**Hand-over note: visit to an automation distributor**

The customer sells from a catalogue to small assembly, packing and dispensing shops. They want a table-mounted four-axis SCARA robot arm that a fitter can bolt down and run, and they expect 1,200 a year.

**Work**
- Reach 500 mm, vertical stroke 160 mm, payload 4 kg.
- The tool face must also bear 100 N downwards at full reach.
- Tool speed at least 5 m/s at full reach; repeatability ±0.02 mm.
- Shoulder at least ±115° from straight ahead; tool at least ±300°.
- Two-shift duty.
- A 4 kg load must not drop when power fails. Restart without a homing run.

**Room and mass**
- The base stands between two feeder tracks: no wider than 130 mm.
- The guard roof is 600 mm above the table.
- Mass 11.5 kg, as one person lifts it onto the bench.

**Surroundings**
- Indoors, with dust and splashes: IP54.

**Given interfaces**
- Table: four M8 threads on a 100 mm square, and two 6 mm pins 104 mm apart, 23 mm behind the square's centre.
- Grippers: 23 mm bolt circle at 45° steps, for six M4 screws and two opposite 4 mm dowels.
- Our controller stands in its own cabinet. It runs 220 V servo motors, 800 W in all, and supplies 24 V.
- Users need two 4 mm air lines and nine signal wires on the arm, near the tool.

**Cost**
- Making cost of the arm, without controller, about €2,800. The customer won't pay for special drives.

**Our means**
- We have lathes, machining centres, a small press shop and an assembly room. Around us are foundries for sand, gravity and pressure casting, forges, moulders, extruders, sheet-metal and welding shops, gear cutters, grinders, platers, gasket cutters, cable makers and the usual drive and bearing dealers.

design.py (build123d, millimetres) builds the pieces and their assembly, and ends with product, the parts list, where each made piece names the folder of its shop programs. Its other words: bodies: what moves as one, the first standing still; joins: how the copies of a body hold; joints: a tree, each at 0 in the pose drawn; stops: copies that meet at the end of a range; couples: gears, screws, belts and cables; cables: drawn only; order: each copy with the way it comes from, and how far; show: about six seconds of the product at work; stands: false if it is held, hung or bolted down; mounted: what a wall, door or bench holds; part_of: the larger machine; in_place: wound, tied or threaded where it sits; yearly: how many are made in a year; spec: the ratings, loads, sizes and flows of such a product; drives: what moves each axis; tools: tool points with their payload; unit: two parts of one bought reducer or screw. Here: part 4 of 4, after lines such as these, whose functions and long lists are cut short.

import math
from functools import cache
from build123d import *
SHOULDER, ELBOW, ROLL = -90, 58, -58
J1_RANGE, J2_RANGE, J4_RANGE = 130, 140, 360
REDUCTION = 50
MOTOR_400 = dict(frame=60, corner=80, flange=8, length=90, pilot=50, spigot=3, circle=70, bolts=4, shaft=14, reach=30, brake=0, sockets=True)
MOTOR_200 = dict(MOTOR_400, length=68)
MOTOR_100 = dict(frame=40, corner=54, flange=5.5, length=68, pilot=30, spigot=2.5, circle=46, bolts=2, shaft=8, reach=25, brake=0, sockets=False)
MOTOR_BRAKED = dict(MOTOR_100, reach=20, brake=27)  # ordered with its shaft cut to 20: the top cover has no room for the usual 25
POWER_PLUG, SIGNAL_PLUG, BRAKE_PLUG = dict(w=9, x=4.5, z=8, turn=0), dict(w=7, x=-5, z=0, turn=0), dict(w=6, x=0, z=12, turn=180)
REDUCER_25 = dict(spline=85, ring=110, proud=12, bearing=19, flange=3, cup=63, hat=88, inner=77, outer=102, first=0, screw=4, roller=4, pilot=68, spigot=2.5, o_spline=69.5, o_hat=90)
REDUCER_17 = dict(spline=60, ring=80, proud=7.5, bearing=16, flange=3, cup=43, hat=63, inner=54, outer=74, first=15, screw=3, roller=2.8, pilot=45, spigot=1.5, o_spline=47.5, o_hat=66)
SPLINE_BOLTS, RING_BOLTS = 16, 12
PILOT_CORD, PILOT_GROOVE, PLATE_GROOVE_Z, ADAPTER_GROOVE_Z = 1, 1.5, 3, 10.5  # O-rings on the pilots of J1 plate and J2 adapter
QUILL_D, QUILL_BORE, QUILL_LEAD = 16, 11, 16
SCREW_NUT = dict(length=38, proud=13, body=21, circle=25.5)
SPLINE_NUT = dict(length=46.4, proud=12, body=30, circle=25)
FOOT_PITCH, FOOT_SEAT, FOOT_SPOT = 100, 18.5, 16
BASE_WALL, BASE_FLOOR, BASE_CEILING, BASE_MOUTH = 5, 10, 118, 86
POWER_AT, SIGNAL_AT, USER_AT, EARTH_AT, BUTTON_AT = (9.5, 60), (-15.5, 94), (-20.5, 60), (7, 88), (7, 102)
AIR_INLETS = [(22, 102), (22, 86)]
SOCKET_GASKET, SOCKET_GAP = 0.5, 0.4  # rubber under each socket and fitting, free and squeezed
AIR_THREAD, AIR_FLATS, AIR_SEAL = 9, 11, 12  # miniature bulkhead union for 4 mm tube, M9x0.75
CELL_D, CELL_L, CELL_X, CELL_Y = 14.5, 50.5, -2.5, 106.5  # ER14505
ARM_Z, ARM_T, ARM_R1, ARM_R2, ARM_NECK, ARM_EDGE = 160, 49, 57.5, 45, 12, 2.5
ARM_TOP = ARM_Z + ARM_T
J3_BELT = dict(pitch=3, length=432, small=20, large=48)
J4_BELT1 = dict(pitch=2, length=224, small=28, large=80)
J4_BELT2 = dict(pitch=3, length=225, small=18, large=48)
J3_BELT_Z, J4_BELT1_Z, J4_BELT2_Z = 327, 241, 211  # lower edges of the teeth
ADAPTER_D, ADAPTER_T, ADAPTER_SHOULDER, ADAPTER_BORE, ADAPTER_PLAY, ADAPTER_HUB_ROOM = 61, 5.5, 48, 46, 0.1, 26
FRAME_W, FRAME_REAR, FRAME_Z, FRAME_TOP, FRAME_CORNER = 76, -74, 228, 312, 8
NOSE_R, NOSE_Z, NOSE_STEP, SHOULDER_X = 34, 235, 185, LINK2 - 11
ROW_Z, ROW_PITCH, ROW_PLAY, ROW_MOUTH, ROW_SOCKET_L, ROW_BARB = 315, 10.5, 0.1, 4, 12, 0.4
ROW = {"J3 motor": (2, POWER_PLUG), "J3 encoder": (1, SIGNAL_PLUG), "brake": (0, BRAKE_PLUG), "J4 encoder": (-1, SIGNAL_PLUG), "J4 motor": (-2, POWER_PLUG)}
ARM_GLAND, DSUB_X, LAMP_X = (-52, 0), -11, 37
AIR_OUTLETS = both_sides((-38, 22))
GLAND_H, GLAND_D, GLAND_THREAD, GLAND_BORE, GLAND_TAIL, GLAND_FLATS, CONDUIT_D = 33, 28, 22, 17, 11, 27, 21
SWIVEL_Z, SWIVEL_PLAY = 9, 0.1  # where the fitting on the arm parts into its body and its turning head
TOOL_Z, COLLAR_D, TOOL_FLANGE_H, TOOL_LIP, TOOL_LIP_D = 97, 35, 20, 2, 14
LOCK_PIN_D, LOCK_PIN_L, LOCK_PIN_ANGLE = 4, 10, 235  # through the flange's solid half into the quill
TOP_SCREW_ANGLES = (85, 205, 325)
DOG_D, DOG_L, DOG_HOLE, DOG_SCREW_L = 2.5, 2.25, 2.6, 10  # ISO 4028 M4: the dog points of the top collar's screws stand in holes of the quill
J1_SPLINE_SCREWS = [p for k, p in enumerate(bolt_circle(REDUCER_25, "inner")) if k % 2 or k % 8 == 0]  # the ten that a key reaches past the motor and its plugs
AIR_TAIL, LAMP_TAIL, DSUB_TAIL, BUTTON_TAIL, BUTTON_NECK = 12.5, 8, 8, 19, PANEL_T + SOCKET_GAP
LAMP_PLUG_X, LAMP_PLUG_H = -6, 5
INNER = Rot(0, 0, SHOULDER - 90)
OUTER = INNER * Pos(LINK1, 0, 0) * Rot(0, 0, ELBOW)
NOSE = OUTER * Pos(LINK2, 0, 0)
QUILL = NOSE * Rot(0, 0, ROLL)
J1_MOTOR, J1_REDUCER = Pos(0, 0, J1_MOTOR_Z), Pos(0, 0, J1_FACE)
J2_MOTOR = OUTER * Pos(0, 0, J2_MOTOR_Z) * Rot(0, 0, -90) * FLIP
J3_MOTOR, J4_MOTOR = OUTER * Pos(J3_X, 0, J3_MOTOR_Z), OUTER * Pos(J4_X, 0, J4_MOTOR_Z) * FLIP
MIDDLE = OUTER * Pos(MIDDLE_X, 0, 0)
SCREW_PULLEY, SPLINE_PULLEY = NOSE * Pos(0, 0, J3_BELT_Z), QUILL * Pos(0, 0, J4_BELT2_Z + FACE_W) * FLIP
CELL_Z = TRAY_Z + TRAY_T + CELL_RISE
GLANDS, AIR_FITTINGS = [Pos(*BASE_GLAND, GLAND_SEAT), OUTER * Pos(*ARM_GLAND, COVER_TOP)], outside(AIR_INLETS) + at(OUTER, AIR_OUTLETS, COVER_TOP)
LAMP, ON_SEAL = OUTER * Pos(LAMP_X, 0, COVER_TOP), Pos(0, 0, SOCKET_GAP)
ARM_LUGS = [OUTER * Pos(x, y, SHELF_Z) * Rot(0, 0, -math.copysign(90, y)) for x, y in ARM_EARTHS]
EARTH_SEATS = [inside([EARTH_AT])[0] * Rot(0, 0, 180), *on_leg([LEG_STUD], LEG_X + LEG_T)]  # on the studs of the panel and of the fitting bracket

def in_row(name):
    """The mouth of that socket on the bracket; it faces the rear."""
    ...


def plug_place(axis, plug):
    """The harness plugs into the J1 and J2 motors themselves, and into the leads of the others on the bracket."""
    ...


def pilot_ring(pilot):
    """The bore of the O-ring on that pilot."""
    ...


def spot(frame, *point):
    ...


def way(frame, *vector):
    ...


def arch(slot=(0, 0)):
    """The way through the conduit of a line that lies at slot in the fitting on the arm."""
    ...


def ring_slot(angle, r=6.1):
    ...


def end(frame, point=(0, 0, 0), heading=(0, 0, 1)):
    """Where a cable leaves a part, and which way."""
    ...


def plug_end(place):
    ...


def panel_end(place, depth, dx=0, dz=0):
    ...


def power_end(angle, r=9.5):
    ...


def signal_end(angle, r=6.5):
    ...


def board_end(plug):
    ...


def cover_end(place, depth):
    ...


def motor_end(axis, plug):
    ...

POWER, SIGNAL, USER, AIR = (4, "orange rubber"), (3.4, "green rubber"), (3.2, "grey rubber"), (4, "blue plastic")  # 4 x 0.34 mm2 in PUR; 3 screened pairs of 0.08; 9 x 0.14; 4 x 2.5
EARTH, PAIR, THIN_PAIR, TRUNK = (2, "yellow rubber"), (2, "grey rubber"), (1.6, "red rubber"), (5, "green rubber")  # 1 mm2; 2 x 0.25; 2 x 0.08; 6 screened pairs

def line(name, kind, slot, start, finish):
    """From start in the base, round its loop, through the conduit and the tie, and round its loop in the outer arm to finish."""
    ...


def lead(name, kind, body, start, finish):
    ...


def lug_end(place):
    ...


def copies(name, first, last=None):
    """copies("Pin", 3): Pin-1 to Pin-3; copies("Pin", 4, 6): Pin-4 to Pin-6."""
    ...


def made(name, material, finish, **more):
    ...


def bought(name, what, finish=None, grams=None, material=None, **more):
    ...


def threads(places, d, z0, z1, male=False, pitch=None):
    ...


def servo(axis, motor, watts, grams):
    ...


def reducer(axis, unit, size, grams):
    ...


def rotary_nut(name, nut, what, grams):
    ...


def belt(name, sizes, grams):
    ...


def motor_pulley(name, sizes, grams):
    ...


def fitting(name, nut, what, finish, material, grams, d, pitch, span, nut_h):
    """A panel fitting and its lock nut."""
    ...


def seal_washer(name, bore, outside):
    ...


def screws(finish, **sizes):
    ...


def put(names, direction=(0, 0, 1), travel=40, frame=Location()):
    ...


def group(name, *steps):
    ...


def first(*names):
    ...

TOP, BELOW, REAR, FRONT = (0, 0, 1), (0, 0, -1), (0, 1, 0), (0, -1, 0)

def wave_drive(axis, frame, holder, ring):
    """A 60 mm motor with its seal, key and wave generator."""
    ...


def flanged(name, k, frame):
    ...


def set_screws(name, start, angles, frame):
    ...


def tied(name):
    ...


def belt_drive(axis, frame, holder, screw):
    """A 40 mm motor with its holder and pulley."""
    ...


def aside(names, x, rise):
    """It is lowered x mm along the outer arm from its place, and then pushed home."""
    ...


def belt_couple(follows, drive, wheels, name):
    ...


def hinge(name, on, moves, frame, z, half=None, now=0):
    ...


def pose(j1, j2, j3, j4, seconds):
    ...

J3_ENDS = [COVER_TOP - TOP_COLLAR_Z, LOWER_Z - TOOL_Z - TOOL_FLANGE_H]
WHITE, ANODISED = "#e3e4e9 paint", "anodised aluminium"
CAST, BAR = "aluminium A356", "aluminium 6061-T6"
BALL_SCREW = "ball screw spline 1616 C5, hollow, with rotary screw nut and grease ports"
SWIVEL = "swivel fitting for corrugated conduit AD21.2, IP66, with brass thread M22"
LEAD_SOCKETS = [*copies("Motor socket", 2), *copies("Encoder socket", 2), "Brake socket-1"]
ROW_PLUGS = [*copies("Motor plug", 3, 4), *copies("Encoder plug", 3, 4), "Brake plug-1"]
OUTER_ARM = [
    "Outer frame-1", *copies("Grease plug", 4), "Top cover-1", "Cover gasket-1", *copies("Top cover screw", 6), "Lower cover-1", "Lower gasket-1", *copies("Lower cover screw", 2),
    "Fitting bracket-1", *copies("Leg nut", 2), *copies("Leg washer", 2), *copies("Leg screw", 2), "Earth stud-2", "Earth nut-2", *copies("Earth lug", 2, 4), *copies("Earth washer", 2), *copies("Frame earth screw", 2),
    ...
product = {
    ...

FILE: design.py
    "pieces": made("Base", CAST, WHITE) | made("Inner arm", CAST, WHITE) | made("Outer frame", CAST, WHITE)
    | made("Top cover", "ABS V0", "#e3e4e9 plastic") | made("Lower cover", "ABS V0", "#e3e4e9 plastic")
    | made("J1 motor plate", BAR, ANODISED) | made("J2 motor adapter", BAR, ANODISED) | made("J1 cap", "aluminium 5052-H32", WHITE)
    | made("Stop pin", "alloy steel 42CrMo4", WHITE) | made("Stop post", BAR, WHITE) | made("Motor slide", "mild steel S235", "zinc steel") | made("J3 motor mount", BAR, ANODISED)
    | made("Nut pulley", BAR, ANODISED, set=True) | made("Middle pulley", BAR, ANODISED) | made("Nut pulley flange", "aluminium 5052-H32", "aluminium")
    | made("Middle shaft", "steel C45", "blackened steel") | made("Carrier", BAR, "black anodised aluminium") | made("Tool flange", BAR, ANODISED) | made("Top collar", BAR, ANODISED)
    | made("Rear panel", "steel DC01", "zinc steel") | made("Bottom cover", "steel DC01", "zinc steel") | made("Battery tray", "steel DC01", "zinc steel") | made("Battery board", "FR4", "green plastic")
    | made("Cover gasket", "foam", "light grey foam") | made("Panel gasket", "foam", "light grey foam") | made("Bottom gasket", "foam", "light grey foam") | made("Cap gasket", "rubber NBR", "black rubber")
    | made("Connector bracket", "steel DC01", "zinc steel") | made("Carrier seal", "foam", "black foam") | made("Quill bumper", "foam", "#e3e4e9 foam")
    | made("J1 stop blade", "mild steel S235", "blackened steel") | made("Fitting bracket", "steel DC01", "zinc steel") | made("Lower gasket", "foam", "light grey foam")
    | made("Bumper washer", "structural steel S355", "zinc steel") | made("Quill wiper", "felt", "#e3e4e9 felt")
    | servo("J1", MOTOR_400, 400, 1100) | servo("J2", MOTOR_200, 200, 780) | servo("J3", MOTOR_BRAKED, 100, 400) | servo("J4", MOTOR_100, 100, 400)
    | reducer("J1", REDUCER_25, 25, 1310) | reducer("J2", REDUCER_17, 17, 570)
    | bought("Quill", BALL_SCREW, "chrome", 275, "steel") | rotary_nut("Screw nut", SCREW_NUT, BALL_SCREW, 300) | rotary_nut("Spline nut", SPLINE_NUT, "rotary ball spline nut 16, with grease ports", 360)
    | motor_pulley("J3 motor pulley", J3_BELT, 19) | motor_pulley("J4 motor pulley", J4_BELT1, 18)
    | bought("Pinion", f"timing pulley 3GT, {J4_BELT2['small']} teeth, without flanges, bore 8 H7 with keyway", "blackened steel", 11, "steel")
    | belt("J3 belt", J3_BELT, 10) | belt("J4 first belt", J4_BELT1, 3) | belt("J4 second belt", J4_BELT2, 5)
    | bought("Lower bearing outer", "BEARING 696") | bought("Lower bearing inner", "BEARING 696") | bought("Upper bearing outer", "BEARING 6800") | bought("Upper bearing inner", "BEARING 6800")
    | bought("Lip seal", "shaft seal DIN 3760 14x24x6", "black rubber", 3, "rubber NBR")
    | bought("Motor key", "parallel key DIN 6885 A 5x5x14", "steel", 3, "steel") | bought("Middle key", "parallel key DIN 6885 A 2x2x10", "steel", 0.3, "steel")
    | bought("Cable tie", "cable tie 3.6 mm", "black plastic", 0.4, "PA6") | bought("Leg washer", "stainless washer 4.3x10x1 with bonded sealing lip", "stainless steel", 0.5, "stainless steel")
    | bought("J1 plate O-ring", f"ORING {pilot_ring(BASE_MOUTH)}x{PILOT_CORD}", material="rubber NBR") | bought("J2 adapter O-ring", f"ORING {pilot_ring(ADAPTER_BORE)}x{PILOT_CORD}", material="rubber NBR")
    | seal_washer("Conduit seal", GLAND_THREAD, GLAND_FLATS) | seal_washer("Air seal", AIR_THREAD, AIR_SEAL) | seal_washer("Button seal", 7, 9.5) | seal_washer("Bezel seal", 6, 8.4)
    | bought("Motor plug", "keyed motor plug, 4 poles, 250 V 9 A", "black plastic", 3, "PBT-GF30") | bought("Encoder plug", "keyed encoder plug, 7 poles, one for the screen", "black plastic", 2, "PBT-GF30")
    | bought("Motor socket", "keyed snap-in housing, 4 poles, 250 V 9 A", "black plastic", 2, "PA6") | bought("Encoder socket", "keyed snap-in housing, 7 poles, one for the screen", "black plastic", 1.5, "PA6")
    | bought("Brake plug", "keyed brake plug, 2 poles", "black plastic", 1, "PBT-GF30") | bought("Brake socket", "keyed snap-in housing, 2 poles", "black plastic", 1, "PA6")
    | bought("Lamp plug", "keyed angle plug, 2 poles", "white plastic", 0.2, "PA6")
    | fitting("Conduit fitting", "Conduit nut", "corrugated conduit fitting AD21.2, M22, with strain relief", "black plastic", "PA6", 13, GLAND_THREAD, 1.5, (0, -GLAND_TAIL), 5)
    | bought("Swivel body", SWIVEL, "black plastic", 24, "brass", threads=threads([(0, 0)], GLAND_THREAD, 0, -GLAND_TAIL, True, 1.5)) | bought("Swivel head", SWIVEL, "black plastic", 8, "PA6")
    | bought("Swivel nut", f"lock nut M{GLAND_THREAD}x1.5", "nickel", 10, "brass", threads=threads([(0, 0)], GLAND_THREAD, 0, 5, False, 1.5))
    | fitting("Air fitting", "Air nut", "miniature push-in bulkhead union for 4 mm tube, M9x0.75", "brass", "brass", 8, AIR_THREAD, 0.75, (0, -AIR_TAIL), 3)
    | fitting("Bezel", "Bezel nut", "panel bezel M6", "chrome", "brass", 1.5, 6, 0.75, (0, -LAMP_TAIL), 2.5) | bought("Lamp", "LED 4 mm, green, 24 V 0.3 W, with resistor", "#0f7a55 plastic", 0.3, "PC")
    | bought("User socket", "D-sub socket, 9 poles, crimp contacts, with wide flange 38x20, sealed to IP67 when open", "nickel", 9, "steel") | bought("Jack screw", "D-sub jack screw M3x8", "nickel", 1, "brass", threads=threads([(0, 0)], 3, 0, -8, True))
    | bought("Power socket", "flange socket MS3102 20-29P, 17 poles, 500 V 13 A, sealed", "nickel", 45, "aluminium") | bought("Signal socket", "M23 flange socket, 19 poles, 63 V", "nickel", 45, "zinc")
    | bought("Power gasket", "flat gasket for MS3102 shell 20", "black rubber", 0.4, "rubber NBR")
    | bought("Socket gasket", "flat gasket for M23 flange socket", "black rubber", 0.2, "rubber NBR") | bought("User gasket", "flat gasket 38x20 for sealed D-sub, shell E", "black rubber", 0.3, "rubber NBR")
    | fitting("Brake release button", "Button nut", "push button, momentary, M7, IP65, 24 V 1 A", "nickel", "brass", 5, 7, 0.75, (3, -BUTTON_NECK), 2)
    | bought("Earth lug", "ring terminal M4, 90 degrees", "tin", 1, "copper") | bought("Standoff", "STANDOFF M3x6") | bought("Clinch nut", "CLINCH M3") | bought("Leg nut", "CLINCH M4") | bought("Earth stud", "STUD M4x10")
    | bought("Collar set screw", "set screw with dog point ISO 4028 M4x10", "blackened steel", 0.7, "steel", threads=threads([(0, 0)], 4, 0, DOG_L - DOG_SCREW_L, True))
    | bought("Encoder cell", "lithium cell ER14505 3.6 V 2.6 Ah with lead and plug", "#5b4b9a plastic", 19) | bought("Cell clip", "cell clip 14.5, nylon", "white plastic", 1, "PA6")
    | bought("Foot screw", "socket cap screw M8, drawn down to the table that it goes into", "stainless steel", 14, "stainless steel", hosted=True, threads=threads([(0, 0)], 8, 0, -FOOT_SEAT, True, 1.25)) | bought("Middle washer", "wide washer 3.2x12x1", "zinc steel", 1, "steel")
    | screws("blackened steel", J1_plate_screw="ISO4762 M4x16", J1_spline_screw="ISO4762 M4x25", J1_ring_screw="ISO4762 M4x30", J2_spline_screw="ISO4762 M3x16", J2_ring_screw="ISO4762 M3x25",
             Large_motor_screw="ISO4762 M4x16", Small_motor_screw="ISO4762 M4x10", J3_motor_screw="ISO4762 M4x12", Hub_screw="ISO4762 M5x12", Post_screw="ISO4762 M6x20", J1_guide_stud="ISO4026 M4x25",
             Carrier_screw="ISO4762 M4x16", Slide_screw="ISO4762 M4x12", Middle_screw="ISO4762 M3x8", Nut_pulley_screw="ISO4762 M3x10", Nut_flange_screw="ISO4762 M3x10", Clamp_screw="ISO4762 M4x16",
             Lower_cover_screw="ISO4762 M3x25", Lower_rear_screw="ISO4762 M3x12", Grease_plug="ISO4026 M4x6", Pulley_set_screw="ISO4026 M3x4")
    | screws("stainless steel", Top_cover_screw="ISO4762 M3x12", Cap_screw="ISO7380 M3x8", Bottom_screw="ISO7380 M3x6", Panel_screw="ISO7380 M3x8", Socket_screw="ISO7380 M3x6", Tray_screw="ISO7380 M3x5",
             Board_screw="ISO7380 M3x6", Clip_screw="ISO7380 M3x5", Bracket_screw="ISO7380 M3x8", Leg_screw="ISO4762 M4x10", Frame_earth_screw="ISO4762 M4x8", Earth_washer="DIN137 M4", Earth_nut="ISO10511 M4", Jack_nut="ISO4032 M3",
             Hub_washer="ISO7089 M5", Post_washer="ISO7089 M6", Tray_washer="ISO7089 M3", Carrier_washer="ISO7089 M4", Slide_washer="ISO7089 M4", Cover_washer="ISO7089 M3", Lock_pin="ISO2338 4x10"),
    "bodies": {
        "base": ["Base-1"],
        "J1 rotor": ["J1 motor rotor-1", "J1 wave generator-1", "Motor key-1", "Hub washer-1", "Hub screw-1"],
        "inner arm": ["Inner arm-1", "J1 output bearing-1", "J1 flexspline-1", "J1 flange O-ring-1", *copies("J1 ring screw", RING_BOLTS), "J1 cap-1", "Cap gasket-1", *copies("Cap screw", 4), "Stop pin-1",
                      "Stop post-1", "Post washer-1", "Post screw-1", "Grease plug-5", "J2 output bearing-1", "J2 flexspline-1", "J2 flange O-ring-1", *copies("J2 ring screw", RING_BOLTS)],
        "outer arm": OUTER_ARM,
        "swivel": ["Swivel head-1"],
        "J2 rotor": ["J2 motor rotor-1", "J2 wave generator-1", "Motor key-2", "Hub washer-2", "Hub screw-2"],
        "J3 rotor": ["J3 motor rotor-1", "J3 motor pulley-1", "Brake disc-1", *copies("Pulley set screw", 2)],
        "screw nut": ["Screw nut-1", "Nut pulley-1", *copies("Nut pulley flange", 2), *copies("Nut pulley screw", 4), "Quill bumper-1", "Bumper washer-1"],
        "J4 rotor": ["J4 motor rotor-1", "J4 motor pulley-1", *copies("Pulley set screw", 3, 4)],
        "middle shaft": ["Middle shaft-1", "Lower bearing inner-1", "Upper bearing inner-1", *copies("Middle key", 2), "Pinion-1", "Middle pulley-1", "Middle washer-1", "Middle screw-1"],
        "spline nut": ["Spline nut-1", "Nut pulley-2", *copies("Nut pulley flange", 3, 4), *copies("Nut pulley screw", 5, 8), "Quill bumper-2", "Bumper washer-2"],
        "quill": ["Quill-1", "Tool flange-1", "Clamp screw-1", "Lock pin-1", "Top collar-1", *copies("Collar set screw", 3)],
    },
    # Screws between metals, but for the earths and the bracket's leg, go in with medium threadlocker; it isn't listed as a join
    # None touches the ABS covers: their screws have a dry nylon patch and take 0.25 N m, which is 14 MPa under the washer.
    "joins": [
        *[[f"Nut pulley-{(k + 1) // 2}", f"Nut pulley flange-{k}", "stake"] for k in (1, 2, 3, 4)],
        *[[blade, "Base-1", "press"] for blade in copies("J1 stop blade", 2)], ["Stop pin-1", "Inner arm-1", "press"], ["Lock pin-1", "Tool flange-1", "press"],
        # retaining compound takes up the play of both keyed seats: J4's peak of 1.9 N m there is 1.9 MPa in the bond
        ["Pinion-1", "Middle shaft-1", "glue"], ["Middle pulley-1", "Middle shaft-1", "glue"],
        ["Lip seal-1", "J1 motor plate-1", "press"], ["Lip seal-2", "J2 motor adapter-1", "press"], ["Lower bearing inner-1", "Middle shaft-1", "press"], ["Upper bearing inner-1", "Middle shaft-1", "press"],
        # the plugs latch in their sockets
        *[[f"Motor plug-{k}", f"J{k} motor stator-1", "press"] for k in (1, 2)], *[[f"Encoder plug-{k}", f"J{k} encoder-1", "press"] for k in (1, 2)], ["Lamp plug-1", "Lamp-1", "press"],
        *[[plug, socket, "press"] for plug, socket in zip(ROW_PLUGS, LEAD_SOCKETS)], *[[socket, "Connector bracket-1", "snap"] for socket in LEAD_SOCKETS],
        *[[standoff, "Battery tray-1", "press"] for standoff in copies("Standoff", 4)], ["Clinch nut-1", "Battery tray-1", "press"], ["Earth stud-1", "Rear panel-1", "press"],
        *[[name, "Fitting bracket-1", "press"] for name in ("Earth stud-2", *copies("Leg nut", 2))], ["Cable tie-1", "Conduit fitting-1", "tie"], ["Cable tie-2", "Fitting bracket-1", "tie"],
        *[[f"Quill bumper-{k}", f"Nut pulley-{k}", "press"] for k in (1, 2)], *[[f"Bumper washer-{k}", f"Quill bumper-{k}", "glue"] for k in (1, 2)],
        ["Encoder cell-1", "Cell clip-1", "snap"], ["Tool flange-1", "Quill-1", "clamp"],
        ["Lamp-1", "Bezel-1", "glue"], ["Quill wiper-1", "Top cover-1", "glue"], ["Quill wiper-2", "Lower cover-1", "glue"], ["Carrier seal-1", "Carrier-1", "glue"], ["Lower gasket-1", "Outer frame-1", "glue"],
    ],
    # The ranges of J1, J2 and J4 are the controller's. It also keeps the tool out of a zone behind the base, 140 wide, 230 long from J1 and 130 high, where the plugs and their cables stand.
    # The J1 pin meets a blade at 131.7 degrees. The blade holds the drive's peak, 1.5 kN, without a set; in an overrun it bends at about 5 kN, takes the 66 J of full load and speed in 13 mm,
    # and stops the arm at 143 degrees, short of the conduit at 145.5. The pin then bears 520 MPa and the castings 140 at most; the bent blade is replaced.
    # The J2 post meets the pad at 145.5 degrees, and yields at 7 kN before the casting does. J4 has no stop.
    # After a lost count the stops and the pinned flange give each axis within half a turn of its motor, and the absolute encoder gives the rest.
    "joints": [
        hinge("J1", "base", "inner arm", INNER, ARM_Z, J1_RANGE, SHOULDER),
        hinge("J2", "inner arm", "outer arm", OUTER, ARM_TOP, J2_RANGE, ELBOW),
        hinge("J4", "outer arm", "spline nut", NOSE, NOSE_Z, J4_RANGE, ROLL),
        {"name": "J3", "type": "slide", "on": "spline nut", "moves": "quill", "at": list(spot(NOSE, 0, 0, NOSE_Z)), "axis": [0, 0, 1], "range": J3_ENDS},
        hinge("J1 rotor", "base", "J1 rotor", J1_MOTOR, 0), hinge("J2 rotor", "outer arm", "J2 rotor", J2_MOTOR, 0), hinge("J3 rotor", "outer arm", "J3 rotor", J3_MOTOR, 0),
        hinge("J4 rotor", "outer arm", "J4 rotor", J4_MOTOR, 0), hinge("screw nut", "outer arm", "screw nut", NOSE, FRAME_TOP), hinge("middle shaft", "outer arm", "middle shaft", MIDDLE, J4_BELT2_Z),
        hinge("swivel", "outer arm", "swivel", GLANDS[1], SWIVEL_Z),
    ],
    "stops": [{"joint": "J3", "at": J3_ENDS[0], "between": ["Top collar-1", "Bumper washer-1"]}, {"joint": "J3", "at": J3_ENDS[1], "between": ["Tool flange-1", "Bumper washer-2"]}],
    "couples": [
        {"follows": "J1 rotor", "drive": "J1", "ratio": -REDUCTION, "between": ["J1 wave generator-1", "J1 flexspline-1"], "unit": True},
        {"follows": "J2 rotor", "drive": "J2", "ratio": REDUCTION, "between": ["J2 wave generator-1", "J2 flexspline-1"], "unit": True},
        {"follows": "screw nut", "drive": "J3", "ratio": -360 / QUILL_LEAD, "between": ["Screw nut-1", "Quill-1"], "unit": True},
        belt_couple("J3 rotor", "screw nut", ["J3 motor pulley-1", "Nut pulley-1"], "J3 belt"),
        belt_couple("middle shaft", "J4", ["Pinion-1", "Nut pulley-2"], "J4 second belt"),
        belt_couple("J4 rotor", "middle shaft", ["J4 motor pulley-1", "Middle pulley-1"], "J4 first belt"),
    ],
    # J1 and J2: the reducers' ratings, under the motors' 1.27 and 0.64 N m x 50. J3: 0.32 N m x 2.4 on a 16 mm lead. J4: 0.32 N m x 7.6, its peak held to what the second belt bears.
    # The J3 belt is set to 40 N a span: at the peak 90 N bear on the shaft, 1.2 N m at the flange, where the motor allows 1.5.
    # The brake holds the screw nut against 300 N. J4 has none, as on other robots of this size: the full load winds it with 0.11 N m, against some 0.2 N m of drag in its motor, belts, preloaded nuts and wipers.
    "drives": [
        {"joint": "J1", "by": ["J1 motor stator-1", "J1 motor rotor-1"], "rated": 39, "peak": 98, "speed": 445, "brake": False},
        {"joint": "J2", "by": ["J2 motor stator-1", "J2 motor rotor-1"], "rated": 16, "peak": 34, "speed": 445, "brake": False},
        {"joint": "J3", "by": ["J3 motor stator-1", "J3 motor rotor-1"], "rated": 250, "peak": 700, "speed": 556, "brake": True, "with": "J4"},
        {"joint": "J4", "by": ["J4 motor stator-1", "J4 motor rotor-1"], "rated": 2.2, "peak": 5, "speed": 3125, "brake": False},
    ],
    "tools": [{"on": "Tool flange-1", "at": list(spot(QUILL, 0, 0, TOOL_Z)), "payload_kg": 4}],
    # All rails come from the controller, which stands in its own cabinet and holds their fuses.
    # Power socket, mains circuits only: four servo drives on 220 V, three phases and earth each: J1 2.6 A (7.8 peak), J2 1.6 A (4.8), J3 and J4 0.9 A (2.7).
    # The earth cores of J3 and J4 share a pole; the protective earths of the panel and of the outer frame have one each. That is 17 poles.
    # The frame earths the fitting bracket by a wire of its own, and the bracket the swivel, the air unions, the D-sub and the bezel, whose nuts bear on it.
    # Signal socket, 24 V at most: 5 V 0.4 A and four data pairs to J1 of the battery board; J2 to J5 of the board feed the encoders, each by its own cable.
    # Every screen has a pole of its own: from the encoder's case through the plugs to the board's screen plane, which its four standoffs tie to the earthed tray and panel, and on to the signal socket.
    # Signal socket: 24 V 0.3 A from the brake output to the J3 brake; a standing 24 V, which the release button bridges onto the brake; 24 V 15 mA to the lamp. With the screen that is 16 poles.
    # Encoder cell: 3.6 V, 0.2 mA for 18 months, to J6 or J7 of the board, and through a resistor and diode to the encoders' backup line. The new cell is plugged in before the old one comes out.
    # User socket: nine cores, 24 V 1 A, to the socket on the arm. Air: two 4 mm tubes, 6 bar.
    # The controller's two-channel stop circuit cuts all four drives and the brake output, so that the brake closes; its relays then short the windings.
    "cables": [
        {"name": "corrugated conduit AD21.2", "d": CONDUIT_D, "finish": "black plastic", "through": arch()},
        lead("J1 motor", POWER, "base", power_end(300), plug_end(plug_place(1, POWER_PLUG))),
        lead("J1 encoder", SIGNAL, "base", board_end("J4"), plug_end(plug_place(1, SIGNAL_PLUG))),
        lead("encoder signals", TRUNK, "base", signal_end(270, 4), board_end("J1")),
        lead("encoder cell, 2 cores", THIN_PAIR, "base", end(Pos(CELL_X + CELL_L / 2, CELL_Y, CELL_Z), heading=(1, 0, 0)), board_end("J6")),
        lead("brake release, 2 cores", PAIR, "base", panel_end(BUTTON_AT, SOCKET_GAP + BUTTON_TAIL), signal_end(40)),
        lead("panel earth", EARTH, "base", lug_end(EARTH_SEATS[0]), power_end(130)),
        lead("bracket earth", EARTH, "outer arm", lug_end(EARTH_SEATS[1]), lug_end(ARM_LUGS[1])),
        line("J2 motor", POWER, ring_slot(180), power_end(240), plug_end(plug_place(2, POWER_PLUG))),
        line("J3 motor", POWER, ring_slot(140), power_end(0), plug_end(plug_place(3, POWER_PLUG))),
        line("J4 motor", POWER, ring_slot(220), power_end(60), plug_end(plug_place(4, POWER_PLUG))),
        line("J2 encoder", SIGNAL, ring_slot(20), board_end("J5"), plug_end(plug_place(2, SIGNAL_PLUG))),
        line("J3 encoder", SIGNAL, ring_slot(60), board_end("J3"), plug_end(plug_place(3, SIGNAL_PLUG))),
        line("J4 encoder", SIGNAL, ring_slot(300), board_end("J2"), plug_end(plug_place(4, SIGNAL_PLUG))),
        line("brake, 2 cores", PAIR, ring_slot(120, 1.8), signal_end(100), plug_end(in_row("brake"))),
        line("lamp, 2 cores", THIN_PAIR, ring_slot(0, 1.8), signal_end(160), end(LAMP * ON_SEAL, (LAMP_PLUG_X, 0, -LAMP_TAIL - LAMP_PLUG_H / 2), (-1, 0, 0))),
        line("arm earth", EARTH, ring_slot(240, 1.8), power_end(180), lug_end(ARM_LUGS[0])),
        line("user, 9 cores", USER, ring_slot(340), panel_end(USER_AT, DSUB_TAIL), cover_end((DSUB_X, 0), DSUB_TAIL)),
        *[line(f"air {k}", AIR, ring_slot(angle), panel_end(inlet, AIR_TAIL), cover_end(outlet, AIR_TAIL)) for k, angle, inlet, outlet in zip((1, 2), (100, 260), AIR_INLETS, AIR_OUTLETS)],
        *[lead(f"{name} lead", kind, "outer arm", motor_end(axis, ROW[name][1]), end(in_row(name), (0, 0, -ROW_SOCKET_L), (0, 0, -1)))
          for name, axis, kind in (("J3 motor", 3, POWER), ("J3 encoder", 3, SIGNAL), ("brake", 3, PAIR), ("J4 encoder", 4, SIGNAL), ("J4 motor", 4, POWER))],
    ],
    # The harness is drawn through the conduit and tied; it is plugged in while the top cover and the panel stand off on their loops.
    "order": [
        first("Base-1"), put(copies("J1 stop blade", 2), TOP, 60),
        put("Conduit seal-1"), put("Conduit fitting-1", TOP, 50), {"put": ["Conduit nut-1"], "path": [[0, 0, -25], [0, 70, 0]]},
        *wave_drive(1, J1_MOTOR, "J1 motor plate-1", "J1 plate O-ring-1"), put("@J1 drive", TOP, 130), put(copies("J1 plate screw", 8)), put("J1 spline O-ring-1"),
        group("inner arm", first("Inner arm-1"), put("J1 flange O-ring-1", BELOW), put(["J1 circular spline-1", "J1 output bearing-1", "J1 flexspline-1"], BELOW),
              put(copies("J1 ring screw", RING_BOLTS), BELOW, 50), put("J1 guide stud-1", BELOW), put("Stop pin-1", BELOW),
              put("Stop post-1"), put("Post washer-1", BELOW, 60), put("Post screw-1", BELOW, 80), put("Grease plug-5", (1, 0, 0), 20, INNER),
              put("J2 flange O-ring-1"), put(["J2 circular spline-1", "J2 output bearing-1", "J2 flexspline-1"]), put(copies("J2 ring screw", RING_BOLTS)), put("J2 spline O-ring-1")),
        put("@inner arm"), put(copies("J1 spline screw", len(J1_SPLINE_SCREWS)), BELOW, 160), put("Cap gasket-1"), put("J1 cap-1"), put(copies("Cap screw", 4)),
        put(["Motor plug-1", "Encoder plug-1"], BELOW, 70), put("Bottom gasket-1", BELOW), put("Bottom cover-1", BELOW), put(copies("Bottom screw", 4), BELOW),
        flanged("screw pulley", 1, SCREW_PULLEY), flanged("spline pulley", 2, SPLINE_PULLEY),
        group("upper bumper", first("Quill bumper-1"), put("Bumper washer-1", TOP, 10)), group("lower bumper", first("Quill bumper-2"), put("Bumper washer-2", BELOW, 10)),
        group("middle shaft", first("Middle shaft-1"), put(["Upper bearing outer-1", "Upper bearing inner-1"]), put(copies("Middle key", 2), (1, 0, 0), 20, OUTER), put("Pinion-1", BELOW, 25),
              put(["Lower bearing outer-1", "Lower bearing inner-1"], BELOW, 15)),
        group("carrier", first("Carrier-1"), put("Carrier seal-1", BELOW, 20), {"put": ["J4 second belt-1"], "in_place": "threaded"}, put("@middle shaft")),
        belt_drive(4, J4_MOTOR, "Motor slide-1", "Small motor screw"), belt_drive(3, J3_MOTOR, "J3 motor mount-1", "J3 motor screw"),
        group("outer arm", first("Outer frame-1"), put("Lower gasket-1", BELOW), put(copies("Grease plug", 2), REAR, 20, OUTER), put(copies("Grease plug", 3, 4), FRONT, 20, OUTER),
              put(["Spline nut-1", "Spline nut bearing-1"], BELOW, 70), put(copies("Nut flange screw", 7, 12), BELOW), put(["Screw nut-1", "Screw nut bearing-1", "Quill-1"], TOP, 230), put(copies("Nut flange screw", 6), TOP, 160),
              put("@screw pulley", TOP, 150), put(copies("Nut pulley screw", 4), TOP, 150), put("@spline pulley", BELOW, 140), put(copies("Nut pulley screw", 5, 8), BELOW, 140),
              put("@upper bumper", TOP, 150), put("@lower bumper", BELOW, 140), put("@carrier", BELOW, 140), put(copies("Carrier washer", 3), TOP, 100), put(copies("Carrier screw", 3), TOP, 110),
              put("Middle pulley-1", TOP, 100), put("Middle washer-1", TOP, 100), put("Middle screw-1", TOP, 100),
              put("J4 first belt-1", TOP, 100), aside(["@J4 drive"], 11, 100), put(copies("Slide washer", 5, 8), TOP, 90), put(copies("Slide screw", 5, 8), TOP, 90),
              put("@J3 drive", TOP, 120), {"put": ["J3 belt-1"], "in_place": "threaded"}, put(copies("Slide washer", 4)), put(copies("Slide screw", 4), TOP, 50)),
        put("@outer arm"), put(copies("J2 spline screw", SPLINE_BOLTS), TOP, 120),

        *wave_drive(2, J2_MOTOR, "J2 motor adapter-1", "J2 adapter O-ring-1"), put("@J2 drive", TOP, 140), put(copies("Large motor screw", 5, 8), TOP, 110),
        put("Connector bracket-1"), put(copies("Bracket screw", 2)), aside(LEAD_SOCKETS, 10, 30), aside(ROW_PLUGS, -8, 30), put(["Motor plug-2", "Encoder plug-2"], TOP, 50),
        put(copies("Earth lug", 3, 4)), put(copies("Earth washer", 2)), put(copies("Frame earth screw", 2)),
        group("fitting bracket", first("Fitting bracket-1"), put("Earth stud-2", (-1, 0, 0), 20, OUTER), put([*copies("Leg nut", 2), "Earth lug-2"], (1, 0, 0), 20, OUTER), put("Earth nut-2", (1, 0, 0), 20, OUTER)),
        group("top cover", first("Top cover-1"), put("@fitting bracket", BELOW), put(["User gasket-2", "Conduit seal-2", *copies("Air seal", 3, 4), "Bezel seal-1"]),
              put(["Swivel body-1", "Swivel head-1"]), {"put": ["Swivel nut-1"], "path": [[0, 0, -8], way(OUTER, 40, 0, 0), [0, 0, -30]]},
              put([*copies("Air fitting", 3, 4), "User socket-2"]), put("Bezel-1"), put(copies("Jack screw", 3, 4)),
              put([*copies("Air nut", 3, 4), *copies("Jack nut", 2), "Bezel nut-1"], BELOW), put("Lamp-1", BELOW), put("Lamp plug-1", BELOW), tied("Cable tie-2")),
        put("Cover gasket-1", TOP, 150), put("@top cover", TOP, 150), put(copies("Cover washer", 6)), put(copies("Top cover screw", 6), TOP, 50),
        put(copies("Leg washer", 2), (-1, 0, 0), 20, OUTER), put(copies("Leg screw", 2), (-1, 0, 0), 20, OUTER),
        put("Lower cover-1", BELOW, 140), put(copies("Cover washer", 7, 10), BELOW), put(copies("Lower cover screw", 2) + copies("Lower rear screw", 2), BELOW, 50),
        put("Quill wiper-1", TOP, 130), put("Quill wiper-2", BELOW, 130),
        put("Tool flange-1", BELOW), put("Lock pin-1", (*ring_slot(LOCK_PIN_ANGLE, 1), 0), 20, QUILL), put("Clamp screw-1", REAR, 30, QUILL), put("Top collar-1"),
        *set_screws("Collar set screw", 1, TOP_SCREW_ANGLES, QUILL),
        group("battery tray", first("Battery tray-1"), put([*copies("Standoff", 4), "Clinch nut-1"], BELOW, 15), put(["Battery board-1", "Cell clip-1"]), put([*copies("Board screw", 4), "Clip screw-1"])),
        group("rear panel", first("Rear panel-1"), put(["Earth stud-1", "Power gasket-1", "Socket gasket-1", "User gasket-1", *copies("Air seal", 2)], REAR),
              put(copies("Air fitting", 2), REAR), put(copies("Air nut", 2), FRONT), put(["Power socket-1", "Signal socket-1", "User socket-1"], REAR),
              put("Button seal-1", FRONT), put("Brake release button-1", FRONT), put("Button nut-1", REAR),
              put(copies("Socket screw", 8) + copies("Jack screw", 2), REAR), put("Earth lug-1", FRONT), put("Earth nut-1", FRONT),
              put("@battery tray", FRONT), put(copies("Tray washer", 2), FRONT, 15), put(copies("Tray screw", 2), FRONT, 15), {"put": ["Encoder cell-1"], "path": [[0, 0, 14], [0, -40, 0]]}),
        tied("Cable tie-1"), put("Panel gasket-1", REAR), put("@rear panel", REAR, 90), put(copies("Panel screw", 6), REAR),
        *[{"put": copies("Foot screw", k, k + 1), "path": [[0, 0, 35], [0, y, 0]]} for k, y in ((1, -220), (3, 120))],
    ],
    "show": [
        pose(-90, 58, -75, -58, 0.5), pose(-90, 58, 70, -58, 0.6), pose(-20, 90, 70, 122, 0.9), pose(-20, 90, -75, 122, 0.6), pose(-20, 90, 70, 122, 0.6),
        pose(45, -60, 70, -240, 1.2), pose(45, -60, -75, -240, 0.5), pose(45, -60, 70, -240, 0.5), pose(-90, 58, 0, -58, 1.3),
    ],
    "stands": False,
    "mounted": ["Base-1"],
    "part_of": "assembly cell, to whose table it is bolted",
    "spec": {"grams": 11500, "volts": 220, "watts": 800, "ip": 54, "mates": [["Base-1", "holes 100"], ["Tool flange-1", "PCD 23"]],
             "loads": [{"on": "Tool flange-1", "newtons": 100, "way": [0, 0, -1]}]},
}
